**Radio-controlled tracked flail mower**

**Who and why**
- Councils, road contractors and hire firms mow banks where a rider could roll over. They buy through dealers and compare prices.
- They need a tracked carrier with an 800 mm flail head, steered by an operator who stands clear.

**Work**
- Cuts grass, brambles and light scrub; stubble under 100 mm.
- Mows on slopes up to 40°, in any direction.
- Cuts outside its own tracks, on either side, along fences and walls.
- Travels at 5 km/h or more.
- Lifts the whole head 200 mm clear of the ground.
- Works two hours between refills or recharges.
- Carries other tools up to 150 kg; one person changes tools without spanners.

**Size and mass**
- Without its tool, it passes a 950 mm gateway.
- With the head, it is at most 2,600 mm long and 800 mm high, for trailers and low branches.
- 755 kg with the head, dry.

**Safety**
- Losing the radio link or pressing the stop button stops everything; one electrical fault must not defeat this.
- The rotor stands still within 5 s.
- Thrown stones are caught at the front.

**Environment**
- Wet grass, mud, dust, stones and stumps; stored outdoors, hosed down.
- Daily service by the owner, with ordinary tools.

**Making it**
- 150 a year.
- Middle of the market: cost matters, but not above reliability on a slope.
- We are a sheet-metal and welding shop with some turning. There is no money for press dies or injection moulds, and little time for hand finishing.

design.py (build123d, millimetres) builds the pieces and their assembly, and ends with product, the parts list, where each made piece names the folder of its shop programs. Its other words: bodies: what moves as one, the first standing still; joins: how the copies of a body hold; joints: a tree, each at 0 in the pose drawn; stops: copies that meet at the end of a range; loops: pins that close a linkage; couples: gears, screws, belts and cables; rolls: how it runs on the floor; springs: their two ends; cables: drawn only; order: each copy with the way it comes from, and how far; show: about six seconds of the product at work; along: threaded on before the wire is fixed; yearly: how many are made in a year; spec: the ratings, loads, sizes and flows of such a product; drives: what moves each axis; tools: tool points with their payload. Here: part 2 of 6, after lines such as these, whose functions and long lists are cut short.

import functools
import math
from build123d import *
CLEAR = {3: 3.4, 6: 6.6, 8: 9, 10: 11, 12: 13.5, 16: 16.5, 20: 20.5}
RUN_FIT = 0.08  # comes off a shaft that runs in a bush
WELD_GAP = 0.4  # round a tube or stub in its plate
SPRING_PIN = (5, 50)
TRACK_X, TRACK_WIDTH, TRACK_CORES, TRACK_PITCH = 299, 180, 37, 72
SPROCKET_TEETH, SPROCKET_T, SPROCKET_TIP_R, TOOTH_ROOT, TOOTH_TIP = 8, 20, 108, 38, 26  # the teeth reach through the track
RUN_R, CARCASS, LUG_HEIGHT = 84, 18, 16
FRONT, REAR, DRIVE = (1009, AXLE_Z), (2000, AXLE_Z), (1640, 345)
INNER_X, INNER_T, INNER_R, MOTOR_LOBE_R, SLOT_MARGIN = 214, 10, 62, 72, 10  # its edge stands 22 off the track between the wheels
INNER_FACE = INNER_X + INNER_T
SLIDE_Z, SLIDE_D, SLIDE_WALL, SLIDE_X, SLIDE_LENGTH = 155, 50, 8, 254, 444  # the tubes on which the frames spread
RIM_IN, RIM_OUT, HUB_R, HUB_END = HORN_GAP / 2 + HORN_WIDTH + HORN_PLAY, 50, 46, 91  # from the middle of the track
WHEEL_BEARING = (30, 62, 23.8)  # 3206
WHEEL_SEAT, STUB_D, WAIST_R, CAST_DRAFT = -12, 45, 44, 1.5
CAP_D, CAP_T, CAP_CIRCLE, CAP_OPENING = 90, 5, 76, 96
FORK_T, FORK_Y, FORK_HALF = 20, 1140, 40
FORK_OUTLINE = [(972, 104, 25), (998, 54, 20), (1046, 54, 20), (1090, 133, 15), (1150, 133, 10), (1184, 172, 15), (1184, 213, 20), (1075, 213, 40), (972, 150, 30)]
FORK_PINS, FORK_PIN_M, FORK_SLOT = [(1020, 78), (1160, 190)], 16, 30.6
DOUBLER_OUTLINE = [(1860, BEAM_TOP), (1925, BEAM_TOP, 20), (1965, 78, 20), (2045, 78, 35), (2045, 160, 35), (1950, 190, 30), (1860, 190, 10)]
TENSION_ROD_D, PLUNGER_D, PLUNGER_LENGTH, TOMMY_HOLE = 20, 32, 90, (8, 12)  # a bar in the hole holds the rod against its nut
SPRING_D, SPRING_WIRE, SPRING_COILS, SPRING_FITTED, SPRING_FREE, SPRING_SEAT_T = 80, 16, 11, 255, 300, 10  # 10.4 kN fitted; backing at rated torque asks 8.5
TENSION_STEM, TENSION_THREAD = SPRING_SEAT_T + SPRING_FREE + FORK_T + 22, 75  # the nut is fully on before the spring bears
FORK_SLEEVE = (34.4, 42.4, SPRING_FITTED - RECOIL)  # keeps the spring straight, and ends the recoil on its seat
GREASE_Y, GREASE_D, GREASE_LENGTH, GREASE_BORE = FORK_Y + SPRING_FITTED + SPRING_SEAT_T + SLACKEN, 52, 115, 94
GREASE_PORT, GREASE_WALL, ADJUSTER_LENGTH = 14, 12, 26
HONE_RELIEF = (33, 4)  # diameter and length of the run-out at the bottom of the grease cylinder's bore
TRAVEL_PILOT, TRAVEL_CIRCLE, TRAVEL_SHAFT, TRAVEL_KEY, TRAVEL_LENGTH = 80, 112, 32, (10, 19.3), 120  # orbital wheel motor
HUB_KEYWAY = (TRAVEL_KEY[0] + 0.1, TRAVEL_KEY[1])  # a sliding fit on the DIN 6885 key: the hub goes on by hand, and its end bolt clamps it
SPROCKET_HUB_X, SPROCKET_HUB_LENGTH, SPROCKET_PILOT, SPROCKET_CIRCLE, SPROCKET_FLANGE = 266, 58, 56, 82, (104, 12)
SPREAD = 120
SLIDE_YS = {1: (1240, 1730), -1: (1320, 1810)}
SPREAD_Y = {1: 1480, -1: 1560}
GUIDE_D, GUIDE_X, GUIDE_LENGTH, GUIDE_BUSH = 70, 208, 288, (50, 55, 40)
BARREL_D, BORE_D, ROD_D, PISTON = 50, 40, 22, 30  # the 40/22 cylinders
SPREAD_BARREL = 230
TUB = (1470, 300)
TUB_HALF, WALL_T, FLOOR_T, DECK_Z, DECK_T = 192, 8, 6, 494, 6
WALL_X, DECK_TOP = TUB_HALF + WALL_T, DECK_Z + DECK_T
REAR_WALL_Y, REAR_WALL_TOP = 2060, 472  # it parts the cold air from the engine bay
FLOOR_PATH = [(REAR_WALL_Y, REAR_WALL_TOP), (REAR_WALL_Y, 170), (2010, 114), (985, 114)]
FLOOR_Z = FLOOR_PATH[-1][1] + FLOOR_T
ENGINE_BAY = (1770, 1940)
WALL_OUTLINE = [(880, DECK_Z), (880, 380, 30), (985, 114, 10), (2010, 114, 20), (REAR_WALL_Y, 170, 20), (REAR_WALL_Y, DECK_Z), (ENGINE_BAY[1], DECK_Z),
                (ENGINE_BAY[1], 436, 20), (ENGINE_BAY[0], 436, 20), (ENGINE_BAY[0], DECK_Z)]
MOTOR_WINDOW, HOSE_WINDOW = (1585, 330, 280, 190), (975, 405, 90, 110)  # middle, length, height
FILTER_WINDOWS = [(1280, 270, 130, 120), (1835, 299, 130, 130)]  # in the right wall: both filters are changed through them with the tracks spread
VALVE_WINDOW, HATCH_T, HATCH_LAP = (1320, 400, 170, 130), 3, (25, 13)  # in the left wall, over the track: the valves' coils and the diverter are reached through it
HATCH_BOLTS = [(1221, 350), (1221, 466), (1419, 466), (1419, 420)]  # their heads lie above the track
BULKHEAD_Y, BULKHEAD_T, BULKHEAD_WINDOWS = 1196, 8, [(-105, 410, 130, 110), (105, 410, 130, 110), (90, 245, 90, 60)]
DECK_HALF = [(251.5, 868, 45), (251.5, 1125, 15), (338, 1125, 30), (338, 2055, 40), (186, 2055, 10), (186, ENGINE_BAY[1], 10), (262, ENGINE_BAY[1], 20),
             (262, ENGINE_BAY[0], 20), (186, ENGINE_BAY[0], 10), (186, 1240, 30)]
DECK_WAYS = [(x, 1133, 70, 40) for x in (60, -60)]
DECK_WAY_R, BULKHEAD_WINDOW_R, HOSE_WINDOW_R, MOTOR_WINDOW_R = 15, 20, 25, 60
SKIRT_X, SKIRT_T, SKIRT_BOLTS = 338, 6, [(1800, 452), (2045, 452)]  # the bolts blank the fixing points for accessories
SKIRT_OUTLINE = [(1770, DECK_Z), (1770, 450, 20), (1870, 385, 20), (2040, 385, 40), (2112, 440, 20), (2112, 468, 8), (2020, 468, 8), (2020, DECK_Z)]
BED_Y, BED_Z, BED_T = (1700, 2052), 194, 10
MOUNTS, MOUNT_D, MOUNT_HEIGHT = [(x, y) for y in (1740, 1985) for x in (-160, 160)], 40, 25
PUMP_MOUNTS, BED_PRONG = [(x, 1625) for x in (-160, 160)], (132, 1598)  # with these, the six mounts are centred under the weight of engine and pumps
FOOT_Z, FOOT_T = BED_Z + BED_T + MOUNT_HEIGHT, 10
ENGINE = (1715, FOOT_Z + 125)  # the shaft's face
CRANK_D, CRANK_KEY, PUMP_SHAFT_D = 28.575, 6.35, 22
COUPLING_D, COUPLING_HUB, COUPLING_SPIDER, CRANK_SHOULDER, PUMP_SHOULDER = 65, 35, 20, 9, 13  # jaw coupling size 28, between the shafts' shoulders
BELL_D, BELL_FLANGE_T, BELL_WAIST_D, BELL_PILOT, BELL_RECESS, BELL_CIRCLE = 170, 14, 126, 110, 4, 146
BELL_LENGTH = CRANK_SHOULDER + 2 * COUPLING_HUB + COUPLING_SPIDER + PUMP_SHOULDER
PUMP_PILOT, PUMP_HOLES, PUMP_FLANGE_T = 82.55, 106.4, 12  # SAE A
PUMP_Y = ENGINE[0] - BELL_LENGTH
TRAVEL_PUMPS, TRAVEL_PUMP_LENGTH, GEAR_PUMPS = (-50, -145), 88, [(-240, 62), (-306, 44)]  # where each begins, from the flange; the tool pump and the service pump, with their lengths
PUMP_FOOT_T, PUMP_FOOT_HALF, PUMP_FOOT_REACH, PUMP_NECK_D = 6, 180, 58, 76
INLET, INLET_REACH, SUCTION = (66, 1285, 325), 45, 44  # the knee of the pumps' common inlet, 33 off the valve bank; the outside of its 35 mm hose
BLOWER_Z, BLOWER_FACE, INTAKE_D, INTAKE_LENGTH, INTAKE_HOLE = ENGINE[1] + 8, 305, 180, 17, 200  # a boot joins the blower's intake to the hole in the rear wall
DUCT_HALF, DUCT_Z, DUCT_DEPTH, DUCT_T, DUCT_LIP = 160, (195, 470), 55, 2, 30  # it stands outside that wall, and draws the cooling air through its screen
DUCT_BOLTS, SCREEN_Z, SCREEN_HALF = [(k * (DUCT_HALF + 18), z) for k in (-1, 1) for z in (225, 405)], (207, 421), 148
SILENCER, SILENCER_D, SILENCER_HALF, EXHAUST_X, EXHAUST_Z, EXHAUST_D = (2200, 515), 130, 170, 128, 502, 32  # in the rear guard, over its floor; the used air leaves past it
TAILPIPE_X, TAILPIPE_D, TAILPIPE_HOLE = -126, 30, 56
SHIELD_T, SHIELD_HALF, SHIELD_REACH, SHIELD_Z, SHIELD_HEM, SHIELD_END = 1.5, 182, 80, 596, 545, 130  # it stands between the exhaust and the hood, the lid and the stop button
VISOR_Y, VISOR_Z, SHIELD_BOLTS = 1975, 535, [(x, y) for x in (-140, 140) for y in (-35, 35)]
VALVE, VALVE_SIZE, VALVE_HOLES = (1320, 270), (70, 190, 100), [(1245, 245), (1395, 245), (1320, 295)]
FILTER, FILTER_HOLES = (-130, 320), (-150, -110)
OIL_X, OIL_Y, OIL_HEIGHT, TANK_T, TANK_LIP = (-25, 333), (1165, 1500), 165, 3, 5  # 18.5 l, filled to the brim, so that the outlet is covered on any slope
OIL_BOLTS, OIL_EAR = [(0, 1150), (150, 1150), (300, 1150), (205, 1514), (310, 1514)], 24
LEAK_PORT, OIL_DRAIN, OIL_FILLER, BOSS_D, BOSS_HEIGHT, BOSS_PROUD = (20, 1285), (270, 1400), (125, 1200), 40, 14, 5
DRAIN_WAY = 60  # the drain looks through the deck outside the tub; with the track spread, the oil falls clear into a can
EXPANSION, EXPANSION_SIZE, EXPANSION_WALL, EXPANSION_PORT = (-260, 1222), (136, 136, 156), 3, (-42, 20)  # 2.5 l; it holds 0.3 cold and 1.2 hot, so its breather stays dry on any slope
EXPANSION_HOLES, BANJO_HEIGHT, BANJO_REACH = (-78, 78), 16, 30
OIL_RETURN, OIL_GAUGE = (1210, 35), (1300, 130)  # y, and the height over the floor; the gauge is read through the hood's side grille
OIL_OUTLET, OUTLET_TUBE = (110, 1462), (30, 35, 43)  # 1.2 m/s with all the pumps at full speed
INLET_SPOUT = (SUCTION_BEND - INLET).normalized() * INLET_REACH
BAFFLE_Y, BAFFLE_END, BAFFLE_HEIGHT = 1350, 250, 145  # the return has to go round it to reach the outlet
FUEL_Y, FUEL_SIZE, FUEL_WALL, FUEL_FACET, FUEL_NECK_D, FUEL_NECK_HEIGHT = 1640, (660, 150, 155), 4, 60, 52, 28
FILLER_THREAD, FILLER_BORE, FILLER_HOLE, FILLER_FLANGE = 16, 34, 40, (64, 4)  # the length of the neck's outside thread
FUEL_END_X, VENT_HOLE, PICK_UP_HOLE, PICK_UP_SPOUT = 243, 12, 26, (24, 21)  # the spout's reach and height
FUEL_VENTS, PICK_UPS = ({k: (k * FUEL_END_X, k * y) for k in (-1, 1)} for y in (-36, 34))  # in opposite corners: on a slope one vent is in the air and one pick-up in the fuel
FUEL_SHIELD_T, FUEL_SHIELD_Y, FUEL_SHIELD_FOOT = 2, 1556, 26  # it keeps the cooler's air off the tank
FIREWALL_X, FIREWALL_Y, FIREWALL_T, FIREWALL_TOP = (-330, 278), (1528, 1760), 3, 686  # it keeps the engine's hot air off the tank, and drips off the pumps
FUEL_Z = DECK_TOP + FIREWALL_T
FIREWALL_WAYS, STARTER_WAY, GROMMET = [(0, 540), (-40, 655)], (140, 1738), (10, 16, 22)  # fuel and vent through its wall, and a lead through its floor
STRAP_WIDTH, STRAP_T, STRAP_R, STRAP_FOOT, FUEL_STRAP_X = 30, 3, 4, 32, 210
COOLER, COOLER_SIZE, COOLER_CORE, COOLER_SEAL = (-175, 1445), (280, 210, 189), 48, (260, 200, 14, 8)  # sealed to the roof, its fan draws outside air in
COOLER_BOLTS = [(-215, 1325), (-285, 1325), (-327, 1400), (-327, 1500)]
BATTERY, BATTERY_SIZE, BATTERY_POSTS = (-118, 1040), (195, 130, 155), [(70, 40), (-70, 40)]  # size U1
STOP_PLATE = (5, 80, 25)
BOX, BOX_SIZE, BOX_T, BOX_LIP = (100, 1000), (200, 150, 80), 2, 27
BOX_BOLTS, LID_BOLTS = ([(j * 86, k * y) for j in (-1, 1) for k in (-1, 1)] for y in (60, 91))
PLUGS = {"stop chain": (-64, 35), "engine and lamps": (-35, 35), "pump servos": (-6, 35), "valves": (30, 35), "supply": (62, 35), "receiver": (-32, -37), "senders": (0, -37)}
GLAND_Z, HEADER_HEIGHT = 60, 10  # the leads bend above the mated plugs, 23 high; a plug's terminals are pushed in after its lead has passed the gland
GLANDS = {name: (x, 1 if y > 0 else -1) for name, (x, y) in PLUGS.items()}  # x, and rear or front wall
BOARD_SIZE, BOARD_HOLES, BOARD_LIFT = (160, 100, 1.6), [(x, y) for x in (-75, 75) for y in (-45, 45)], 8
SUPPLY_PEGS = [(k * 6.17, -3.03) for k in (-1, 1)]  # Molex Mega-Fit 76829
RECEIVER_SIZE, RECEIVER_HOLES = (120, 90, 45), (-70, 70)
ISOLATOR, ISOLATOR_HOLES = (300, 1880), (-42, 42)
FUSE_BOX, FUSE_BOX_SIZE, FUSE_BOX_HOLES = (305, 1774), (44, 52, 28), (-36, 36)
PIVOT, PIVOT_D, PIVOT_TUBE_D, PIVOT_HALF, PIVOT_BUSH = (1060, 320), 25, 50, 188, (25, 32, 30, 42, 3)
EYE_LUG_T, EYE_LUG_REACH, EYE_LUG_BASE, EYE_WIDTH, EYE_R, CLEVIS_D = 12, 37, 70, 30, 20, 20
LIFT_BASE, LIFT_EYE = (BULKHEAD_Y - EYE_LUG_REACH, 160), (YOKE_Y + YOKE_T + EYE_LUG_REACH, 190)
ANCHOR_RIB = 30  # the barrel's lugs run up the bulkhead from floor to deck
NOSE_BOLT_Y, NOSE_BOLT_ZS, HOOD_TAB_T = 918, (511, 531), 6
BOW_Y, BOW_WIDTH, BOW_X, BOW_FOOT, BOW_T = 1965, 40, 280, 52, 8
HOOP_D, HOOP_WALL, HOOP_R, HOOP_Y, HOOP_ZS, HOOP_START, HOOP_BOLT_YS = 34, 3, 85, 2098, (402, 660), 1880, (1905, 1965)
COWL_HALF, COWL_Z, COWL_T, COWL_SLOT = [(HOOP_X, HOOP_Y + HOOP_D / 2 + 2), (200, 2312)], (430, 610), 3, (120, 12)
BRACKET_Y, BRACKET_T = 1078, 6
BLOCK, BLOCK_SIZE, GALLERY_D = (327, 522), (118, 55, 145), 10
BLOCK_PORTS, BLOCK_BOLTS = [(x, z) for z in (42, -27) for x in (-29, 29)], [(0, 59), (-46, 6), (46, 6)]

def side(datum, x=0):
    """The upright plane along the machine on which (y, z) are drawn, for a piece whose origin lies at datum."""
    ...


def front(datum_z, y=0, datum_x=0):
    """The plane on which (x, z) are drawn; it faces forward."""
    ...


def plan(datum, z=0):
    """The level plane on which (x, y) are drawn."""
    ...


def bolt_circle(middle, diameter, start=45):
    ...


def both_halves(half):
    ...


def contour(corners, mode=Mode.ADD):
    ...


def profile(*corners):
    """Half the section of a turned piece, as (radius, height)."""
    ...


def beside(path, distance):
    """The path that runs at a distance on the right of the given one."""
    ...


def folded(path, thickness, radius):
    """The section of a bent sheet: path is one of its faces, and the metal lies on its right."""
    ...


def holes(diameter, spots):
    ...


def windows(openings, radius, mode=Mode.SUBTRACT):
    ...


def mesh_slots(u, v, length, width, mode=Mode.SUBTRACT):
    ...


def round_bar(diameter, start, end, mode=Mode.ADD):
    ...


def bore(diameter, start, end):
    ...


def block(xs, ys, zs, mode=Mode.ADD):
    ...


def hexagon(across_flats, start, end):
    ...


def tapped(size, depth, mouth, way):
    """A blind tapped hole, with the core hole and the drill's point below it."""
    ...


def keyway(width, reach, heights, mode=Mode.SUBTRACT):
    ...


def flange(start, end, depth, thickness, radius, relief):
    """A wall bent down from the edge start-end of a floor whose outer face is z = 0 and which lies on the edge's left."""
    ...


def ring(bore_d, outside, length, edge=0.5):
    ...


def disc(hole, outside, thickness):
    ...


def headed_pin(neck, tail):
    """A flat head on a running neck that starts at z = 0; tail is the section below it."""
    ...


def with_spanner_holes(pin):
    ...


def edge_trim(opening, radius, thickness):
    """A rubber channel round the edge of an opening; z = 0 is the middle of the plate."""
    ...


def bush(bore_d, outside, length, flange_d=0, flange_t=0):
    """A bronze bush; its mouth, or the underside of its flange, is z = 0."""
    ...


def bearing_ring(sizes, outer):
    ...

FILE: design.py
def wheel_stub(shoulder_x, tail):
    """z = 0 is the middle of the track."""
    r, end = WHEEL_BEARING[0] / 2, WHEEL_SEAT + WHEEL_BEARING[2] - 0.8
    with BuildPart() as part:
        with BuildSketch(Plane.XZ):
            profile((0, shoulder_x - tail - TRACK_X), (r, shoulder_x - tail - TRACK_X, 1), (r, shoulder_x - TRACK_X), (STUB_D / 2, shoulder_x - TRACK_X), (STUB_D / 2, WHEEL_SEAT, 2.5),
                    (r, WHEEL_SEAT), (r, end, 1), (0, end))
        revolve(axis=Axis.Z)
        tapped(12, 23, (0, 0, end), (0, 0, -1))
    return part.part


def make_wheel_stub():
    return wheel_stub(INNER_FACE, INNER_T)


def make_fork_sleeve():
    return disc(*FORK_SLEEVE)


def make_axle_stub():
    return wheel_stub(INNER_FACE + FORK_T, FORK_T - 3)


def make_rear_doubler():
    with BuildPart() as part:
        with BuildSketch(side(REAR)):
            contour(DOUBLER_OUTLINE)
            holes(WHEEL_BEARING[0] + WELD_GAP, [REAR])
        extrude(amount=FORK_T / 2, both=True)
    return part.part


def fork_pin_blank():
    """z = 0 is the shoulder that seats on the fork's arm; the tail is M16 x 1.5, with a relief."""
    r, end = FORK_PIN_M / 2, 0.5 - FORK_T
    return headed_pin(INNER_T + 0.5, [(0, end), (r, end, 1), (r, -3), (r - 1.2, -3), (r - 1.2, 0)])


def make_fork_pin():
    return with_spanner_holes(fork_pin_blank())


def make_wheel_bearing_inner():
    return bearing_ring(WHEEL_BEARING, False)


def make_wheel_bearing_outer():
    return bearing_ring(WHEEL_BEARING, True)


def make_wheel_sleeve():
    return ring(54, WHEEL_BEARING[1] - 0.2, HUB_END - WHEEL_SEAT - WHEEL_BEARING[2])


def make_hub_cap():
    with BuildPart() as part:
        with BuildSketch():
            Circle(CAP_D / 2)
            holes(CLEAR[6], bolt_circle((0, 0), CAP_CIRCLE))
        extrude(amount=CAP_T)
    return part.part


def make_fork_arm():
    with BuildPart() as part:
        with BuildSketch(side(FRONT)):
            contour(FORK_OUTLINE)
            holes(WHEEL_BEARING[0] + WELD_GAP, [FRONT])
            holes(FORK_PIN_M, FORK_PINS)
        extrude(amount=FORK_T / 2, both=True)
    return part.part


def make_fork_bridge():
    with BuildPart() as part:
        with BuildSketch():
            root = INNER_FACE + FORK_T - TRACK_X
            contour([(root, -FORK_HALF), (FORK_HALF, -FORK_HALF, 30), (FORK_HALF, FORK_HALF, 30), (root, FORK_HALF)])
            Circle(CLEAR[20] / 2, mode=Mode.SUBTRACT)
        extrude(amount=FORK_T / 2, both=True)
    return part.part


def tension_rod_blank():
    """z = 0 is the shoulder behind the spring's seat; the stem points to +z and ends in M20."""
    r, groove = (PLUNGER_D - RUN_FIT) / 2, 12 - PLUNGER_LENGTH
    with BuildPart() as part:
        with BuildSketch(Plane.XZ):
            profile((0, -PLUNGER_LENGTH), (r, -PLUNGER_LENGTH, 1), (r, groove - 2), (13.5, groove - 2), (13.5, groove + 2), (r, groove + 2), (r, 0), (TENSION_ROD_D / 2, 0),
                    (TENSION_ROD_D / 2, TENSION_STEM, 1.5), (0, TENSION_STEM))
        revolve(axis=Axis.Z)
    return part.part


def make_tension_rod():
    with BuildPart() as part:
        add(tension_rod_blank())
        bore(TOMMY_HOLE[0], (-PLUNGER_D, 0, -TOMMY_HOLE[1]), (PLUNGER_D, 0, -TOMMY_HOLE[1]))
    return part.part


def make_plunger_seal():
    with BuildPart() as part:
        Torus(14.5, 1.5)
    return part.part


def make_spring_seat():
    return disc(CLEAR[20], SPRING_D, SPRING_SEAT_T)


def make_recoil_spring():
    return disc(SPRING_D - 2 * SPRING_WIRE, SPRING_D, SPRING_FITTED)


def grease_barrel(stock=0):
    """z = 0 is its mouth; stock stands in the bore until it is honed on the welded frame."""
    port, floor, r = GREASE_PORT / 2, GREASE_WALL - GREASE_LENGTH, PLUNGER_D / 2 - stock
    with BuildPart() as part:
        with BuildSketch(Plane.XZ):
            profile((port, -GREASE_LENGTH), (GREASE_D / 2, -GREASE_LENGTH, 1), (GREASE_D / 2, 0, 1), (r, 0, 1 + stock), (r, -GREASE_BORE), (14, -GREASE_BORE), (14, floor), (port, floor))
        revolve(axis=Axis.Z)
    return part.part


def make_grease_cylinder():
    with BuildPart() as part:
        add(grease_barrel())
        bore(HONE_RELIEF[0], (0, 0, -GREASE_BORE), (0, 0, HONE_RELIEF[1] - GREASE_BORE))
    return part.part


def make_adjuster_valve():
    """z = 0 seats on the cylinder. Half a turn of its captive screw lets the grease out through the spout, which points down, along +y."""
    middle = ADJUSTER_LENGTH / 2
    with BuildPart() as part:
        round_bar(GREASE_PORT, (0, 0, 1 - GREASE_WALL), (0, 0, 0))
        hexagon(22, (0, 0, 0), (0, 0, ADJUSTER_LENGTH))
        hexagon(10, (0, -10, middle), (0, -19, middle))
        round_bar(7, (0, 10, middle), (0, 20, middle))
        bore(3, (0, 0, -GREASE_WALL), (0, 0, ADJUSTER_LENGTH))
        bore(6, (0, 0, ADJUSTER_LENGTH - 7), (0, 0, ADJUSTER_LENGTH))
        bore(3, (0, 5, middle), (0, 20, middle))
    return part.part


def make_travel_motor():
    """z = 0 is the mounting face; the brake and the shaft's bearings lie in the nose."""
    nose = SPROCKET_HUB_X - INNER_X - 4
    with BuildPart() as part:
        with BuildSketch(Plane.XZ):
            profile((0, -TRAVEL_LENGTH), (52, -TRAVEL_LENGTH, 5), (52, -70), (56, -70), (56, -40), (46, -40), (46, -16), (70, -16, 2), (70, 0), (TRAVEL_PILOT / 2, 0),
                    (TRAVEL_PILOT / 2, nose, 2), (20.05, nose), (20.05, 20.05), (28.05, 20.05), (28.05, -0.05), (0, -0.05))
        revolve(axis=Axis.Z)
        block((-34, 34), (-62, 62), (-114, -78))  # port pads
        for spot in bolt_circle((0, 0), TRAVEL_CIRCLE):
            bore(12, (*spot, -16), (*spot, 0))
    return part.part


def make_travel_shaft():
    shoulder = SPROCKET_HUB_X - INNER_X
    end = shoulder + SPROCKET_HUB_LENGTH - 1
    with BuildPart() as part:
        with BuildSketch(Plane.XZ):
            profile((0, 0), (28, 0), (28, 20), (20, 20), (20, shoulder), (TRAVEL_SHAFT / 2 - 0.01, shoulder), (TRAVEL_SHAFT / 2 - 0.01, end, 1), (0, end))
        revolve(axis=Axis.Z)
        keyway(TRAVEL_KEY[0] - 0.04, TRAVEL_KEY[1] - 0.3, (shoulder + 6, end - 6), Mode.ADD)
        bore(12, (0, 0, end), (0, 0, end - 24))
    return part.part


def make_sprocket_hub():
    seat, r = TRACK_X - SPROCKET_T / 2 - SPROCKET_HUB_X, SPROCKET_PILOT / 2
    flange_r, flange_t = SPROCKET_FLANGE[0] / 2, SPROCKET_FLANGE[1]
    with BuildPart() as part:
        with BuildSketch(Plane.XZ):
            profile((TRAVEL_SHAFT / 2, 0, 0.5), (r, 0, 1), (r, seat - flange_t), (flange_r, seat - flange_t, 1), (flange_r, seat, 1), (r, seat), (r, SPROCKET_HUB_LENGTH, 1),
                    (TRAVEL_SHAFT / 2, SPROCKET_HUB_LENGTH, 0.5))
        revolve(axis=Axis.Z)
        keyway(*HUB_KEYWAY, (0, SPROCKET_HUB_LENGTH))
        for spot in bolt_circle((0, 0), SPROCKET_CIRCLE):
            bore(10, (*spot, 0), (*spot, seat))
    return part.part


def make_sprocket():
    with BuildPart() as part:
        with BuildSketch() as outline:
            Circle(RUN_R - 0.2)
            with PolarLocations(0, SPROCKET_TEETH):
                contour([(RUN_R - 6, -TOOTH_ROOT / 2), (SPROCKET_TIP_R, -TOOTH_TIP / 2, 5), (SPROCKET_TIP_R, TOOTH_TIP / 2, 5), (RUN_R - 6, TOOTH_ROOT / 2)])
            fillet(outline.vertices().filter_by(lambda v: Vector(v).length < RUN_R), 2)
            Circle((SPROCKET_PILOT + WELD_GAP) / 2, mode=Mode.SUBTRACT)
            holes(CLEAR[10], bolt_circle((0, 0), SPROCKET_CIRCLE))
        extrude(amount=SPROCKET_T)
    return part.part


def make_guide_tube():
    """z = 0 is its outer end."""
    r, seat, deep = GUIDE_BUSH[0] / 2 + 1, GUIDE_BUSH[1] / 2, GUIDE_BUSH[2]
    with BuildPart() as part:
        with BuildSketch(Plane.XZ):
            profile((seat, 0, 0.5), (GUIDE_D / 2, 0, 1), (GUIDE_D / 2, -GUIDE_LENGTH, 1), (seat, -GUIDE_LENGTH, 0.5), (seat, deep - GUIDE_LENGTH), (r, deep - GUIDE_LENGTH), (r, -deep), (seat, -deep))
        revolve(axis=Axis.Z)
    return part.part


def make_guide_bush():
    return bush(*GUIDE_BUSH)


def cylinder_body(length, rod_d, piston_at, stroke):
    """The barrel of a 40 mm cylinder along z; its piston goes from piston_at + stroke[0] to piston_at + stroke[1]."""
    round_bar(BARREL_D, (0, 0, 0), (0, 0, length))
    bore(BORE_D, (0, 0, piston_at + stroke[0]), (0, 0, piston_at + stroke[1] + PISTON))
    bore(rod_d + 0.1, (0, 0, piston_at), (0, 0, length))


SPREAD_PISTON, LIFT_PISTON = 40, 140
LIFT_LENGTH = math.dist(LIFT_BASE, LIFT_EYE)


def make_spread_barrel():
    with BuildPart() as part:
        cylinder_body(SPREAD_BARREL, ROD_D, SPREAD_PISTON, (0, SPREAD))
        bore(12, (0, 0, 0), (0, 0, 22))
    return part.part


def make_spread_rod():
    end = TUB_HALF + INNER_X
    with BuildPart() as part:
        round_bar(BORE_D - 0.1, (0, 0, SPREAD_PISTON), (0, 0, SPREAD_PISTON + PISTON))
        round_bar(ROD_D, (0, 0, SPREAD_PISTON), (0, 0, end))
        bore(12, (0, 0, end), (0, 0, end - 22))
    return part.part


# ================================================================ chassis
def tub_wall(hand):
    with BuildPart() as part:
        with BuildSketch(side(TUB)):
            contour(WALL_OUTLINE)
            windows([MOTOR_WINDOW], MOTOR_WINDOW_R)
            windows([HOSE_WINDOW], HOSE_WINDOW_R)
            holes(GUIDE_D + WELD_GAP, [(y, SLIDE_Z) for y in SLIDE_YS[hand]])
            holes(BARREL_D + 6, [(SPREAD_Y[hand], SLIDE_Z)])
            holes(CLEAR[12], [(SPREAD_Y[-hand], SLIDE_Z)])
            holes(PIVOT_D, [PIVOT])
            if hand > 0:
                holes(CLEAR[8], VALVE_HOLES)
                windows([VALVE_WINDOW], HOSE_WINDOW_R)
                holes(6, HATCH_BOLTS)
            else:
                windows(FILTER_WINDOWS, HOSE_WINDOW_R)
        extrude(amount=WALL_T / 2, both=True)
    return part.part


def make_left_wall():
    return tub_wall(1)


def make_right_wall():
    return tub_wall(-1)


def make_valve_hatch():
    y, z, length, height = VALVE_WINDOW
    with BuildPart() as part:
        with BuildSketch(side((y, z))):
            windows([(y, z, length + 2 * HATCH_LAP[0], height + 2 * HATCH_LAP[1])], 8, Mode.ADD)
            holes(CLEAR[6], HATCH_BOLTS)
        extrude(amount=HATCH_T)
    return part.part


def make_tub_floor():
    with BuildPart() as part:
        with BuildSketch(side(TUB)):
            folded(FLOOR_PATH, FLOOR_T, 14)
        extrude(amount=TUB_HALF, both=True)
        for y in (1400, 1930):  # drains
            bore(30, (0, y - TUB[0], -TUB[1]), (0, y - TUB[0], SLIDE_Z - TUB[1]))
        bore(8, *((CLEVIS_GRIP / 2 - CLEVIS_CROSS, LIFT_BASE[0] - TUB[0], z - TUB[1]) for z in (0, FLOOR_Z)))  # the anchor's spring pin is driven out through this
        with BuildSketch(front(TUB[1], REAR_WALL_Y - TUB[0])):
            with Locations((0, BLOWER_Z)):
                Circle(INTAKE_HOLE / 2)
            with Locations(*DUCT_BOLTS):
                Circle(3)
        extrude(amount=FLOOR_T, mode=Mode.SUBTRACT)
    return part.part


def make_bulkhead():
    with BuildPart() as part:
        with BuildSketch(front(TUB[1])):
            contour(both_halves([(TUB_HALF, FLOOR_Z), (TUB_HALF, DECK_Z)]))
            windows(BULKHEAD_WINDOWS, BULKHEAD_WINDOW_R)
            holes(CLEAR[8], [(x, FILTER[1]) for x in FILTER_HOLES])
        extrude(amount=-BULKHEAD_T)
    return part.part


def strap_half(size):
    return size[1] / 2 + STRAP_T + 0.5


def strap_holes(size):
    return [k * (strap_half(size) + STRAP_FOOT - 12) for k in (-1, 1)]


DECK_BOLTS = {
    "oil": OIL_BOLTS,
    "cooler": COOLER_BOLTS,
    "expansion": [(EXPANSION[0], EXPANSION[1] + y) for y in EXPANSION_HOLES],
    "fuel": [(k * FUEL_STRAP_X, FUEL_Y + y) for k in (-1, 1) for y in strap_holes(FUEL_SIZE)],
    "battery": [(BATTERY[0], BATTERY[1] + y) for y in strap_holes(BATTERY_SIZE)],
    "box": [(BOX[0] + x, BOX[1] + y) for x, y in BOX_BOLTS],
    "isolator": [(ISOLATOR[0], ISOLATOR[1] + y) for y in ISOLATOR_HOLES],
    "fuses": [(FUSE_BOX[0], FUSE_BOX[1] + y) for y in FUSE_BOX_HOLES],
    "bow": [(k * (BOW_X + BOW_FOOT - 14), BOW_Y) for k in (-1, 1)],
}


def make_deck():
    with BuildPart() as part:
        with BuildSketch(plan((0, TUB[0]))):
            contour(both_halves(DECK_HALF))
            windows(DECK_WAYS, DECK_WAY_R)
            holes(6, [spot for spots in DECK_BOLTS.values() for spot in spots])
            holes(DRAIN_WAY, [OIL_DRAIN])
        extrude(amount=DECK_T)
    return part.part


def make_engine_bed():
    middle = sum(BED_Y) / 2
    with BuildPart() as part:
        with BuildSketch(plan((0, middle))):
            contour(both_halves([(BED_PRONG[0], BED_Y[0], 15), (*BED_PRONG, 15), (TUB_HALF, BED_PRONG[1]), (TUB_HALF, BED_Y[1])]))
            windows([(0, middle, 240, 250)], 40)
            holes(10, MOUNTS + PUMP_MOUNTS)
        extrude(amount=BED_T)
    return part.part


def make_skirt():
    with BuildPart() as part:
        with BuildSketch(side((HOOP_START, DECK_Z))):
            contour(SKIRT_OUTLINE)
            holes(CLEAR[8], [(y, HOOP_ZS[0]) for y in HOOP_BOLT_YS])
            holes(8, SKIRT_BOLTS)
        extrude(amount=SKIRT_T / 2, both=True)
    return part.part


def eye_lug_blank():
    """Its hole is the origin, and its foot lies towards +y."""
    with BuildPart() as part:
        with BuildSketch(Plane.YZ):
            half = [(EYE_LUG_REACH, EYE_LUG_BASE / 2), (12, SPRING_PIN[1] / 2, 10), (-24, SPRING_PIN[1] / 2, 20)]
            contour([*half, *((c[0], -c[1], *c[2:]) for c in reversed(half))])
            Circle((CLEVIS_D + 0.3) / 2, mode=Mode.SUBTRACT)
        extrude(amount=EYE_LUG_T / 2, both=True)
    return part.part


def make_eye_lug():
    with BuildPart() as part:
        add(eye_lug_blank())
        bore(SPRING_PIN[0], (0, 0, -EYE_LUG_BASE), (0, 0, EYE_LUG_BASE))
    return part.part


def anchor_lug_blank():
    """Its hole is the origin; it stands on the floor and reaches the deck."""
    foot, head, edge = FLOOR_Z - LIFT_BASE[1], DECK_Z - LIFT_BASE[1], EYE_LUG_REACH - ANCHOR_RIB
    with BuildPart() as part:
        with BuildSketch(Plane.YZ):
            contour([(EYE_LUG_REACH, foot), (EYE_LUG_REACH, head), (edge, head), (edge, SPRING_PIN[1] / 2, 3), (-24, SPRING_PIN[1] / 2, 20), (-24, foot)])
            Circle((CLEVIS_D + 0.3) / 2, mode=Mode.SUBTRACT)
        extrude(amount=EYE_LUG_T / 2, both=True)
    return part.part

def make_anchor_lug():
    with BuildPart() as part:
        add(anchor_lug_blank())
        bore(SPRING_PIN[0], (0, 0, FLOOR_Z - LIFT_BASE[1]), (0, 0, SPRING_PIN[1]))
    return part.part


def make_deck_trim():
    return edge_trim(DECK_WAYS[0], DECK_WAY_R, DECK_T)


def make_wall_trim():
    return edge_trim(HOSE_WINDOW, HOSE_WINDOW_R, WALL_T)


def make_motor_trim():
    return edge_trim(MOTOR_WINDOW, MOTOR_WINDOW_R, WALL_T)


def make_upper_trim():
    return edge_trim(BULKHEAD_WINDOWS[0], BULKHEAD_WINDOW_R, BULKHEAD_T)


def make_lower_trim():
    return edge_trim(BULKHEAD_WINDOWS[2], BULKHEAD_WINDOW_R, BULKHEAD_T)


def make_coupler_bracket():
    width, _, height = BLOCK_SIZE
    with BuildPart() as part:
        with BuildSketch():
            root, low = WALL_X - BLOCK[0], -height / 2
            contour([(root, low - 60), (width / 2, low, 15), (width / 2, height / 2, 15), (-width / 2, height / 2, 15), (-width / 2, low + 18, 8), (root, low + 18)])
            holes(CLEAR[10], BLOCK_BOLTS)
        extrude(amount=BRACKET_T / 2, both=True)
    return part.part


def make_hood_tab():
    with BuildPart() as part:
        with BuildSketch(side((NOSE_BOLT_Y, NOSE_BOLT_ZS[0]))):
            windows([(NOSE_BOLT_Y, NOSE_BOLT_ZS[0] + 8, 22, 50)], 4, Mode.ADD)
            holes(6, [(NOSE_BOLT_Y, z) for z in NOSE_BOLT_ZS])
        extrude(amount=HOOD_TAB_T / 2, both=True)
    return part.part


# ================================================================ engine and pumps; the origin of each is the middle of its flange
def make_engine_mount():
    with BuildPart() as part:
        round_bar(MOUNT_D, (0, 0, 0), (0, 0, MOUNT_HEIGHT))
        round_bar(10, (0, 0, 0), (0, 0, -BED_T))
        bore(10, (0, 0, MOUNT_HEIGHT), (0, 0, MOUNT_HEIGHT - 11))
    return part.part


SHIELD_SEATS = [Vector(x, SILENCER[0] + y, SHIELD_Z - SHIELD_T) - (0, *ENGINE) for x, y in SHIELD_BOLTS]


def make_engine():
    foot, middle = FOOT_Z - ENGINE[1], sum(ENGINE_BAY) / 2 - ENGINE[0]
    with BuildPart() as barrel:  # one finned cylinder with its rocker cover
        block((-42, 42), (-52, 52), (80, 240))
        for z in range(130, 240, 16):
            block((-58, 58), (-70, 70), (z, z + 6))
        with BuildSketch(Plane.XY.offset(240)):
            RectangleRounded(96, 118, 24)
        extrude(amount=42, taper=10)
    with BuildPart() as part:
        with BuildSketch(Plane.XZ):
            contour(both_halves([(115, foot + FOOT_T), (115, 70, 40), (50, 125, 30)]))
        extrude(amount=-235)  # crankcase
        for y in {y - ENGINE[0] for _, y in MOUNTS}:
            block((-180, 180), (y - 22, y + 22), (foot, foot + FOOT_T))
            block((-60, 60), (y - 22, y + 22), (foot, foot + 40))
        with Locations(Location((0, middle - 6, 0), (0, 45, 0)), Location((0, middle + 6, 0), (0, -45, 0))):
            add(barrel.part)
        blower = Vector(0, BLOWER_FACE, BLOWER_Z - ENGINE[1])
        round_bar(230, blower - (0, 70, 0), blower)  # blower housing
        round_bar(INTAKE_D, blower, blower + (0, INTAKE_LENGTH, 0))
        round_bar(70, (0, middle, 100), (0, middle, 250))  # carburettor and air cleaner
        round_bar(170, (0, middle, 245), (0, middle, 310))
        round_bar(70, (135, 60, -50), (135, 235, -50))  # starter
        round_bar(76, (-110, 120, -55), (-180, 120, -55))  # oil filter
        can, level = Vector(0, *SILENCER) - (0, *ENGINE), EXHAUST_Z - ENGINE[1]
        for x in (-EXHAUST_X, EXHAUST_X):  # exhaust pipes, led over the rear wall, and the silencer
            round_bar(EXHAUST_D, (x, middle + 40, level), (x, can.Y, level))
        round_bar(SILENCER_D, can - (SILENCER_HALF, 0, 0), can + (SILENCER_HALF, 0, 0))
        round_bar(TAILPIPE_D, can + (TAILPIPE_X, 0, 0), (TAILPIPE_X, COWL_HALF[1][1] - ENGINE[0], can.Z))
        for mouth in SHIELD_SEATS:
            round_bar(14, mouth, (mouth.X, mouth.Y, can.Z))
            bore(6, mouth, mouth - (0, 0, 12))
        round_bar(BELL_PILOT - 0.06, (0, 0, 0), (0, -3, 0))
        bore(35.1, (0, -3, 0), (0, 30, 0))
        bore(60.1, (0, 19.95, 0), (0, 60.05, 0))
        for x, z in bolt_circle((0, 0), BELL_CIRCLE):
            bore(8, (x, 0, z), (x, 18, z))
        for x, y in MOUNTS:
            bore(CLEAR[10], (x, y - ENGINE[0], foot), (x, y - ENGINE[0], foot + FOOT_T))
    return part.part


def make_heat_shield():
    """The origin is the middle of its top. A visor reaches forward over the pipes, and an end hangs before the stop button."""
    t, reach, visor, bend = SHIELD_T, SHIELD_REACH, VISOR_Z - SHIELD_Z, 2 * SHIELD_T
    end = SHIELD_HALF + bend + 1
    with BuildPart() as part:
        with BuildSketch(Plane.YZ):
            folded([(VISOR_Y - SILENCER[0], visor), (-reach, visor), (-reach, 0), (reach, 0), (reach, SHIELD_HEM - SHIELD_Z)], t, t)
        extrude(amount=SHIELD_HALF, both=True)
        block((0, end - bend), (bend + 1 - reach, reach - bend - 1), (-t, 0))
        flange((end, -reach), (end, reach), SHIELD_END, t, t, (bend + 1, bend + 1))
        for spot in SHIELD_BOLTS:
            bore(CLEAR[6], (*spot, 0), (*spot, -t))
    return part.part


def make_intake_boot():
    """z = 0 is the outside of the rear wall; its cone gives as the engine moves on its mounts."""
    mouth, seat, rim = ENGINE[0] + BLOWER_FACE + INTAKE_LENGTH - REAR_WALL_Y, INTAKE_D / 2 - 0.4, INTAKE_HOLE / 2 + 0.4
    with BuildPart() as part:
        with BuildSketch(Plane.XZ):
            profile((seat, mouth - 14), (seat + 3, mouth - 14), (seat + 3, mouth + 2), (rim, -FLOOR_T), (rim, 0), (rim + 4, 0), (rim + 4, 2), (rim - 3, 2), (rim - 3, 1 - FLOOR_T), (seat, mouth + 3))
        revolve(axis=Axis.Z)
    return part.part


def make_air_duct():
    """Its screen is z = 0, and its y points up; two lips take the bolts."""
    half, middle, t, bend = (DUCT_Z[1] - DUCT_Z[0]) / 2, sum(DUCT_Z) / 2, DUCT_T, 2 * DUCT_T
    with BuildPart() as part:
        with BuildSketch(Plane.XZ):
            folded(both_halves([(-DUCT_HALF - DUCT_LIP, t - DUCT_DEPTH), (-DUCT_HALF, t - DUCT_DEPTH), (-DUCT_HALF, 0)]), t, t)
        extrude(amount=half - bend - 1, both=True)
        block((bend + 1 - DUCT_HALF, DUCT_HALF - bend - 1), (bend - half, half - bend), (-t, 0))
        for k in (-1, 1):
            flange((k * DUCT_HALF, k * half), (-k * DUCT_HALF, k * half), DUCT_DEPTH, t, t, (bend + 1, bend + 1))
        with BuildSketch():
            mesh_slots(0, sum(SCREEN_Z) / 2 - middle, 2 * SCREEN_HALF, SCREEN_Z[1] - SCREEN_Z[0], Mode.ADD)
        extrude(amount=-t, mode=Mode.SUBTRACT)
        for x, z in DUCT_BOLTS:
            bore(CLEAR[6], (x, z - middle, -DUCT_DEPTH), (x, z - middle, t - DUCT_DEPTH))
    return part.part


def make_crankshaft():
    end = -CRANK_SHOULDER - COUPLING_HUB
    with BuildPart() as part:
        round_bar(60, (0, 20, 0), (0, 60, 0))
        round_bar(35, (0, -CRANK_SHOULDER, 0), (0, 20, 0))
        round_bar(CRANK_D, (0, -CRANK_SHOULDER, 0), (0, end, 0))
        block((-CRANK_KEY / 2, CRANK_KEY / 2), (end + 2, -CRANK_SHOULDER - 3), (0, CRANK_D / 2 + 3))
    return part.part


def make_jaw_coupling():
    start, end = -CRANK_SHOULDER, PUMP_SHOULDER - BELL_LENGTH
    with BuildPart() as part:
        round_bar(COUPLING_D - 5, (0, start, 0), (0, end, 0))
        for shaft, face, way in ((CRANK_D, start, -1), (PUMP_SHAFT_D, end, 1)):
            round_bar(COUPLING_D, (0, face, 0), (0, face + way * COUPLING_HUB, 0))
            ys = (face, face + way * (COUPLING_HUB + 0.5))
            bore(shaft + 0.03, (0, ys[0], 0), (0, ys[1], 0))
            block((-CRANK_KEY / 2 - 0.02, CRANK_KEY / 2 + 0.02), ys, (0, shaft / 2 + 3.2), Mode.SUBTRACT)
    return part.part


def make_bell_housing():
    """z = 0 lies on the engine."""
    r = (PUMP_PILOT + 0.05) / 2
    with BuildPart() as part:
        with BuildSketch(Plane.XZ):
            profile((BELL_PILOT / 2, 0, 0.5), (BELL_D / 2, 0, 1), (BELL_D / 2, BELL_FLANGE_T, 1), (BELL_WAIST_D / 2, BELL_FLANGE_T), (BELL_WAIST_D / 2, BELL_LENGTH, 1),
                    (r, BELL_LENGTH, 1), (r, BELL_RECESS), (BELL_PILOT / 2, BELL_RECESS))
        revolve(axis=Axis.Z)
        for spot in bolt_circle((0, 0), BELL_CIRCLE):
            bore(CLEAR[8], (*spot, 0), (*spot, BELL_FLANGE_T))
        for x in (-PUMP_HOLES / 2, PUMP_HOLES / 2):
            tapped(10, 22, (x, 0, BELL_LENGTH), (0, 0, -1))
    return part.part


def make_pump_stack():
    with BuildPart() as part:
        with BuildSketch(Plane.XZ):
            contour(both_halves([(24, -48, 30), (68, -12, 12), (68, 12, 12), (24, 48, 30)]))
            holes(CLEAR[10], [(-PUMP_HOLES / 2, 0), (PUMP_HOLES / 2, 0)])
        extrude(amount=PUMP_FLANGE_T)
        round_bar(PUMP_PILOT, (0, 0, 0), (0, 6, 0))
        round_bar(PUMP_NECK_D, (0, 0, 0), (0, -340, 0))
        for y in TRAVEL_PUMPS:  # the two travel pumps, each with its servo and two solenoids
            with BuildSketch(Plane.XZ.offset(-y)):
                with Locations((0, -4)):
                    RectangleRounded(80, 124, 16)
            extrude(amount=TRAVEL_PUMP_LENGTH)
            block((-30, 30), (y - 72, y - 16), (50, 88))
            round_bar(32, (-72, y - 44, 74), (72, y - 44, 74))
        for y, length in GEAR_PUMPS:
            with BuildSketch(Plane.XZ.offset(-y)):
                with Locations((0, -12)):
                    RectangleRounded(80, 104, 22)
            extrude(amount=length)
        knee = Vector(INLET) - (0, PUMP_Y, ENGINE[1])
        round_bar(SUCTION + 2, (0, knee.Y, knee.Z), knee + (SUCTION / 2 + 1, 0, 0))  # the inlet elbow feeds the charge pump too
        round_bar(SUCTION, knee, knee + INLET_SPOUT)
        bore(26.1, (0, 6, 0), (0, -20, 0))
        bore(44.1, (0, -14.95, 0), (0, -40.05, 0))
    return part.part


def make_pump_foot():
    """The pump's two bolts clamp it; the origin is the middle of the flange's front."""
    t, sole, ear = PUMP_FOOT_T, FOOT_Z - ENGINE[1], PUMP_HOLES / 2 + 18
    with BuildPart() as part:
        with BuildSketch(Plane.YZ):
            folded([(PUMP_FOOT_REACH, sole), (-t, sole), (-t, 18)], t, 8)
        extrude(amount=PUMP_FOOT_HALF, both=True)
        with BuildSketch(Plane.XZ):
            for k in (-1, 1):
                contour([(k * PUMP_FOOT_HALF, sole + 36), (k * PUMP_FOOT_HALF, 18), (k * ear, 18), (k * ear, sole + 56, 20)][::k])
                with Locations((k * PUMP_HOLES / 2, 0)):
                    Circle(CLEAR[10] / 2)
            with Locations((0, 20)):
                SlotCenterToCenter(40, PUMP_NECK_D + 3, rotation=90)
        extrude(amount=t, mode=Mode.SUBTRACT)
        for x, y in PUMP_MOUNTS:
            bore(CLEAR[10], *((x, y - PUMP_Y + PUMP_FLANGE_T, z) for z in (sole, sole + t)))
    return part.part


def make_pump_shaft():
    end = PUMP_SHOULDER + COUPLING_HUB
    with BuildPart() as part:
        round_bar(44, (0, -15, 0), (0, -40, 0))
        round_bar(26, (0, -15, 0), (0, PUMP_SHOULDER, 0))
        round_bar(PUMP_SHAFT_D, (0, PUMP_SHOULDER, 0), (0, end, 0))
        block((-CRANK_KEY / 2, CRANK_KEY / 2), (PUMP_SHOULDER + 3, end - 2), (0, PUMP_SHAFT_D / 2 + 3))
    return part.part


def make_valve_bank():
    """Its mounting face is x = 0."""
    depth, length, height = VALVE_SIZE
    with BuildPart() as part:
        block((-depth, 0), (-length / 2, length / 2), (-height / 2, height / 2))
        for k in range(6):  # tool, lift, float, shift, spread and brake release, each with its solenoid
            y = (k - 2.5) * 32
            round_bar(30, (-20, y, height / 2), (-20, y, height / 2 + 55))
        round_bar(12, (-52, 37, height / 2), (-52, 37, height / 2 + 70))  # the diverter's spindle and knob
        round_bar(32, (-52, 37, height / 2 + 70), (-52, 37, height / 2 + 86))
        for y, z in VALVE_HOLES:
            bore(8, (0, y - VALVE[0], z - VALVE[1]), (-16, y - VALVE[0], z - VALVE[1]))
    return part.part


def make_return_filter():
    with BuildPart() as part:
        block((-42, 42), (0, 88), (-18, 22))
        round_bar(76, (0, 46, -18), (0, 46, -118))
        for x in FILTER_HOLES:
            bore(8, (x - FILTER[0], 0, 0), (x - FILTER[0], 18, 0))
    return part.part


# ================================================================ tanks and electrics; each stands on z = 0
OIL = (sum(OIL_X) / 2, sum(OIL_Y) / 2)
OIL_FLOOR, OIL_ENDS = DECK_TOP + TANK_T, {-1: OIL_X[0] + 2, 1: OIL_X[1] - 2}  # the outer faces of the ends, set in for a fillet weld


def make_oil_tank_base():
    with BuildPart() as part:
        with BuildSketch(plan(OIL)):
            windows([(*OIL, OIL_X[1] - OIL_X[0] + 2 * TANK_LIP, OIL_Y[1] - OIL_Y[0] + 2 * TANK_LIP)], TANK_LIP, Mode.ADD)
            with Locations(*((x, y + math.copysign(OIL_EAR / 2, OIL[1] - y)) for x, y in OIL_BOLTS)):
                SlotCenterToCenter(OIL_EAR, OIL_EAR, rotation=90)
            holes(CLEAR[6], OIL_BOLTS)
            holes(BOSS_D + WELD_GAP, [LEAK_PORT, OIL_DRAIN])
            holes(OUTLET_TUBE[1] + WELD_GAP, [OIL_OUTLET])
        extrude(amount=TANK_T)
    return part.part


def make_oil_tank_shell():
    with BuildPart() as part:
        with BuildSketch(side((OIL[1], 0))):
            folded([(OIL_Y[0], 0), (OIL_Y[0], OIL_HEIGHT), (OIL_Y[1], OIL_HEIGHT), (OIL_Y[1], 0)], TANK_T, 5)
        extrude(amount=(OIL_X[1] - OIL_X[0]) / 2, both=True)
        filler = (OIL_FILLER[0] - OIL[0], OIL_FILLER[1] - OIL[1])
        bore(BOSS_D + WELD_GAP, (*filler, 0), (*filler, OIL_HEIGHT))
    return part.part


def tank_end(port):
    half = (OIL_Y[1] - OIL_Y[0]) / 2 - TANK_T - 0.2
    with BuildPart() as part:
        with BuildSketch(Plane.YZ):
            contour(both_halves([(half, 0), (half, OIL_HEIGHT - TANK_T - 0.2, 5)]))
            holes(BOSS_D + WELD_GAP, [(port[0] - OIL[1], port[1])])
        extrude(amount=TANK_T / 2, both=True)
    return part.part


def make_oil_tank_end():
    return tank_end(OIL_RETURN)


def make_gauge_end():
    return tank_end(OIL_GAUGE)


def make_tank_baffle():
    """The origin is the foot of its edge on the tank's right end."""
    length = BAFFLE_END - OIL_ENDS[-1] - TANK_T
    with BuildPart() as part:
        with BuildSketch(Plane.XZ):
            contour([(0, 0), (length, 0), (length, BAFFLE_HEIGHT, 10), (0, BAFFLE_HEIGHT)])
        extrude(amount=TANK_T / 2, both=True)
    return part.part


def make_outlet_tube():
    """z = 0 is flush with the tank's floor; a barb keeps the clamped hose on."""
    inner, outer, length = OUTLET_TUBE[0] / 2, OUTLET_TUBE[1] / 2, OUTLET_TUBE[2]
    with BuildPart() as part:
        with BuildSketch(Plane.XZ):
            profile((inner, 0, 0.5), (outer, 0, 0.5), (outer, length - 7), (outer + 1, length - 6), (outer + 1, length, 1.5), (inner, length, 0.5))
        revolve(axis=Axis.Z)
    return part.part


def make_tank_boss():
    return ring(22, BOSS_D, BOSS_HEIGHT)


def make_hose_adaptor():
    with BuildPart() as part:
        round_bar(22, (0, 0, -12), (0, 0, 24))
        hexagon(27, (0, 0, 0), (0, 0, 9))
        bore(14, (0, 0, -12), (0, 0, 24))
    return part.part


def make_drain_plug():
    with BuildPart() as part:
        round_bar(22, (0, 0, -12), (0, 0, 0))
        hexagon(27, (0, 0, 0), (0, 0, 9))
    return part.part


def make_sight_glass():
    with BuildPart() as part:
        add(make_drain_plug())
        bore(16, (0, 0, 7), (0, 0, 9))
    return part.part


def make_breather_cap():
    with BuildPart() as part:
        with BuildSketch(Plane.XZ):
            profile((0, -12), (11, -12), (11, 0), (24, 0), (24, 18, 3), (0, 18))
        revolve(axis=Axis.Z)
    return part.part


def make_tank_banjo():
    """It closes the filler, and its leg points to the expansion tank."""
    with BuildPart() as part:
        round_bar(22, (0, 0, -12), (0, 0, 0))
        hexagon(27, (0, 0, 0), (0, 0, BANJO_HEIGHT))
        round_bar(12, (0, 0, BANJO_HEIGHT / 2), (-BANJO_REACH, 0, BANJO_HEIGHT / 2))
        bore(12, (0, 0, -12), (0, 0, BANJO_HEIGHT - 4))
        bore(7, (0, 0, BANJO_HEIGHT / 2), (-BANJO_REACH, 0, BANJO_HEIGHT / 2))
    return part.part


def make_expansion_tank():
    (width, length, height), wall = EXPANSION_SIZE, EXPANSION_WALL
    with BuildPart() as room:
        Box(width - 2 * wall, length - 2 * wall, height - 2 * wall)
        fillet(room.edges(), 10 - wall)
    with BuildPart() as part:
        Box(width, length, height, align=(Align.CENTER, Align.CENTER, Align.MIN))
        fillet(part.edges(), 10)
        with BuildSketch():
            RectangleRounded(30, EXPANSION_HOLES[1] - EXPANSION_HOLES[0] + 20, 6)
            holes(CLEAR[6], [(0, y) for y in EXPANSION_HOLES])
        extrude(amount=4)
        add(Pos(0, 0, height / 2) * room.part, mode=Mode.SUBTRACT)
        round_bar(32, (0, 0, height - wall), (0, 0, height + 11))
        bore(22, (0, 0, height - wall), (0, 0, height + 11))
        round_bar(12, (width / 2 - 1, *EXPANSION_PORT), (width / 2 + 10, *EXPANSION_PORT))
        bore(7, (0, *EXPANSION_PORT), (width, *EXPANSION_PORT))
    return part.part


FILLER_WAY = Vector(-1, 0, 1).normalized()
FILLER_ROOT = Vector(FUEL_FACET / 2 - FUEL_SIZE[0] / 2, 0, FUEL_SIZE[2] - FUEL_FACET / 2)
FILLER_MOUTH = FILLER_ROOT + FILLER_WAY * FUEL_NECK_HEIGHT


def fuel_tank_body(inset):
    """Its neck leans out of the right shoulder, so that it is filled with the hood on."""
    half, length, height = FUEL_SIZE[0] / 2, *FUEL_SIZE[1:]
    corners = [(-half, 0), (half, 0), (half, height), (FUEL_FACET - half, height), (-half, height - FUEL_FACET)]
    with BuildPart() as part:
        with BuildSketch(Plane.XZ):
            contour(beside([corners[-1], *corners, corners[0]], -inset)[1:-1])
        extrude(amount=length / 2 - inset, both=True)
        fillet(part.edges(), 20 - inset)
    return part.part


def make_fuel_tank():
    with BuildPart() as part:
        add(fuel_tank_body(0))
        add(fuel_tank_body(FUEL_WALL), mode=Mode.SUBTRACT)
        bore(FILLER_HOLE, FILLER_ROOT, FILLER_ROOT - FILLER_WAY * 2 * FUEL_WALL)
        for diameter, spots in ((VENT_HOLE, FUEL_VENTS), (PICK_UP_HOLE, PICK_UPS)):
            for spot in spots.values():
                bore(diameter, (*spot, FUEL_SIZE[2] - 10), (*spot, FUEL_SIZE[2]))
    return part.part


def make_filler_neck():
    """z = 0 lies on the tank, to which its flange is spin-welded."""
    r, spigot, flange, thick = FUEL_NECK_D / 2, FILLER_HOLE / 2 - 0.1, FILLER_FLANGE[0] / 2, FILLER_FLANGE[1]
    with BuildPart() as part:
        with BuildSketch(Plane.XZ):
            profile((FILLER_BORE / 2, -FUEL_WALL), (spigot, -FUEL_WALL, 1), (spigot, 0), (flange, 0), (flange, thick, 1), (r, thick), (r, FUEL_NECK_HEIGHT, 1),
                    (r - 5, FUEL_NECK_HEIGHT), (FILLER_BORE / 2, thick))
        revolve(axis=Axis.Z)
    return part.part


def make_fuel_cap():
    """z = 0 lies on the neck's mouth."""
    r, deep = FUEL_NECK_D / 2, FILLER_THREAD - 2
    with BuildPart() as part:
        with BuildSketch(Plane.XZ):
            profile((0, 0), (r, 0), (r, -deep), (r + 5, -deep), (r + 5, 5, 2), (0, 5))
        revolve(axis=Axis.Z)
    return part.part


def make_vent_valve():
    """z = 0 lies on its grommet, and its spout points along +y."""
    with BuildPart() as part:
        round_bar(8.4, (0, 0, -14), (0, 0, 0))
        round_bar(22, (0, 0, 0), (0, 0, 14))
        round_bar(7, (0, 0, 8), (0, 22, 8))
    return part.part


def make_fuel_pick_up():
    """z = 0 lies on the tank, and its spout points along +y. Its foot valve floats open in fuel, and shuts when it is dry."""
    r, foot, (reach, height) = PICK_UP_HOLE / 2, FUEL_WALL + 3 - FUEL_SIZE[2], PICK_UP_SPOUT
    with BuildPart() as part:
        with BuildSketch(Plane.XZ):
            profile((0, foot), (r - 1, foot, 1), (r - 1, foot + 20, 3), (4, foot + 20), (4, -9), (r + 0.4, -9, 1), (r + 0.4, 0), (r + 3, 0), (r + 3, 3, 1), (6, 3), (6, height + 6, 2), (0, height + 6))
        revolve(axis=Axis.Z)
        round_bar(7, (0, 0, height), (0, reach, height))
    return part.part


def make_firewall():
    """Its floor lies under the fuel tank, whose middle is the origin."""
    near, far = (y - FUEL_Y for y in FIREWALL_Y)
    with BuildPart() as part:
        with BuildSketch(Plane.YZ.offset(FIREWALL_X[0])):
            folded([(far, FIREWALL_TOP - DECK_TOP), (far, 0), (near, 0)], FIREWALL_T, FIREWALL_T + 1)
        extrude(amount=FIREWALL_X[1] - FIREWALL_X[0])
        fillet(part.edges().filter_by(Axis.Y).group_by(Axis.Z)[-1], 20)
        for diameter, (x, y) in ((GROMMET[1], STARTER_WAY), *((CLEAR[6], spot) for spot in DECK_BOLTS["fuel"])):
            bore(diameter, (x, y - FUEL_Y, 0), (x, y - FUEL_Y, FIREWALL_T))
        for x, z in FIREWALL_WAYS:
            bore(GROMMET[1], (x, far, z - DECK_TOP), (x, far - FIREWALL_T, z - DECK_TOP))
    return part.part


def make_fuel_shield():
    """It stands on the straps' front feet, at z = 0; the origin lies under the tank's middle."""
    wall, height = FUEL_SHIELD_Y - FUEL_Y, FIREWALL_TOP - FUEL_Z - STRAP_T
    with BuildPart() as part:
        with BuildSketch(Plane.YZ):
            folded([(wall, height), (wall, 0), (wall - FUEL_SHIELD_FOOT, 0)], FUEL_SHIELD_T, FUEL_SHIELD_T)
        extrude(amount=FUEL_SIZE[0] / 2, both=True)
        fillet(part.edges().filter_by(Axis.Y).group_by(Axis.Z)[-1], 20)
        for x in (-FUEL_STRAP_X, FUEL_STRAP_X):
            bore(CLEAR[6], *((x, strap_holes(FUEL_SIZE)[0], z) for z in (0, FUEL_SHIELD_T)))
    return part.part


def make_wall_grommet():
    """z = 0 is the face of the sheet."""
    inner, r, rim = (d / 2 for d in GROMMET)
    with BuildPart() as part:
        with BuildSketch(Plane.XZ):
            profile((inner, -FIREWALL_T - 2), (r - 1, -FIREWALL_T - 2), (r + 0.8, -FIREWALL_T), (r, -FIREWALL_T), (r, 0), (rim, 0), (rim, 2, 1), (inner, 2))
        revolve(axis=Axis.Z)
    return part.part


def make_fuel_grommet():
    r = VENT_HOLE / 2 + 0.4
    with BuildPart() as part:
        with BuildSketch(Plane.XZ):
            profile((4, -9), (r, -9, 1), (r, 0), (10, 0), (10, 3, 1), (4, 3))
        revolve(axis=Axis.Z)
    return part.part


def strap(size):
    half, height = strap_half(size), size[2] + STRAP_T
    with BuildPart() as part:
        with BuildSketch(Plane.YZ):
            folded(both_halves([(-half - STRAP_FOOT, STRAP_T), (-half, STRAP_T), (-half, height)]), STRAP_T, STRAP_R)
        extrude(amount=STRAP_WIDTH / 2, both=True)
        for y in strap_holes(size):
            bore(CLEAR[6], (0, y, 0), (0, y, STRAP_T))
    return part.part


def make_fuel_strap():
    return strap(FUEL_SIZE)


def make_battery_strap():
    return strap(BATTERY_SIZE)


def make_stop_plate():
    thickness, length, height = STOP_PLATE
    with BuildPart() as part:
        with BuildSketch(Plane.YZ):
            contour(both_halves([(length / 2, 0), (length / 2, height, 8)]))
        extrude(amount=thickness / 2, both=True)
    return part.part


def make_oil_cooler():
    """It stands on the deck's right ledge, and its ports are on its front."""
    (width, length, height), core = COOLER_SIZE, COOLER_SIZE[2] - COOLER_CORE
    outer, inner, near, far = -width / 2, -20, -length / 2, 75
    with BuildPart() as part:
        block((-width / 2, width / 2), (-length / 2, length / 2), (core, height))
        for x in range(-100, 101, 20):
            block((x - 5, x + 5), (22 - length / 2, length / 2 - 22), (core + 4, height), Mode.SUBTRACT)
        round_bar(190, (0, 0, core), (0, 0, core - 40))  # fan and its motor
        round_bar(90, (0, 0, core - 40), (0, 0, core - 72))
        for xs, ys in (((outer, inner), (near, near + 4)), ((outer, outer + 4), (near, far)), ((outer, inner), (far - 4, far))):
            block(xs, ys, (0, core))
        block((outer, inner), (near - 28, near), (0, 4))
        block((outer - 22, outer), (near, far), (0, 4))
        for x, y in COOLER_BOLTS:
            bore(CLEAR[6], (x - COOLER[0], y - COOLER[1], 0), (x - COOLER[0], y - COOLER[1], 4))
    return part.part


def make_cooler_seal():
    """Drawn free; the roof squeezes it by a quarter."""
    width, length, strip, height = COOLER_SEAL
    with BuildPart() as part:
        with BuildSketch():
            RectangleRounded(width, length, strip + 3)
            RectangleRounded(width - 2 * strip, length - 2 * strip, 3, mode=Mode.SUBTRACT)
        extrude(amount=height)
    return part.part


def make_battery():
    with BuildPart() as part:
        with BuildSketch():
            RectangleRounded(*BATTERY_SIZE[:2], 6)
        extrude(amount=BATTERY_SIZE[2])
        chamfer(part.faces().sort_by(Axis.Z)[-1].edges(), 3)
        for post in BATTERY_POSTS:
            round_bar(17, (*post, BATTERY_SIZE[2]), (*post, BATTERY_SIZE[2] + 18))
    return part.part


def make_box_base():
    """A tray with the glands in its front and rear walls, and lips for the lid. Sealant closes its corners and rim, and is left out"""
    width, length, height = BOX_SIZE
    bend = 2 * BOX_T
    with BuildPart() as upturned:
        with BuildSketch(Plane.YZ):
            folded(both_halves([(-length / 2 - BOX_LIP, BOX_T - height), (-length / 2, BOX_T - height), (-length / 2, 0)]), BOX_T, BOX_T)
        extrude(amount=width / 2 - bend - 1, both=True)
        block((bend - width / 2, width / 2 - bend), (bend + 1 - length / 2, length / 2 - bend - 1), (-BOX_T, 0))
        for k in (-1, 1):
            flange((k * width / 2, -k * length / 2), (k * width / 2, k * length / 2), height, BOX_T, BOX_T, (bend + 1, bend + 1))
    with BuildPart() as part:
        add(upturned.part.mirror(Plane.XY))
        for spots, diameter, z in ((BOX_BOLTS, CLEAR[6], 0), (BOARD_HOLES, 4.2, 0), (LID_BOLTS, CLEAR[6], height - BOX_T)):
            for spot in spots:
                bore(diameter, (*spot, z), (*spot, z + BOX_T))
        for x, wall in GLANDS.values():
            bore(CLEAR[16], (x, 0, GLAND_Z), (x, wall * length, GLAND_Z))
    return part.part


def make_box_cover():
    with BuildPart() as part:
        with BuildSketch():
            RectangleRounded(BOX_SIZE[0] + 4, BOX_SIZE[1] + 2 * BOX_LIP, 6)
            holes(CLEAR[6], [*LID_BOLTS, *((x, 0) for x in RECEIVER_HOLES)])
        extrude(amount=BOX_T)
    return part.part


def make_driver_board():
    with BuildPart() as part:
        with BuildSketch():
            Rectangle(*BOARD_SIZE[:2])
            holes(3.2, BOARD_HOLES)
            holes(3, [Vector(PLUGS["supply"]) + peg for peg in SUPPLY_PEGS])
        extrude(amount=BOARD_SIZE[2])
    return part.part


def make_standoff():
    return disc(3, 4.2, BOARD_LIFT + BOX_T)


def make_gland():
    with BuildPart() as part:
        round_bar(16, (0, 0, -8), (0, 0, 0))
        hexagon(19, (0, 0, 0), (0, 0, 3.5))
        round_bar(21, (0, 0, 3.5), (0, 0, 25))
        bore(10, (0, 0, -8), (0, 0, 25))
    return part.part


def make_gland_nut():
    with BuildPart() as part:
        hexagon(22, (0, 0, 0), (0, 0, 5))
        bore(16, (0, 0, 0), (0, 0, 5))
    return part.part
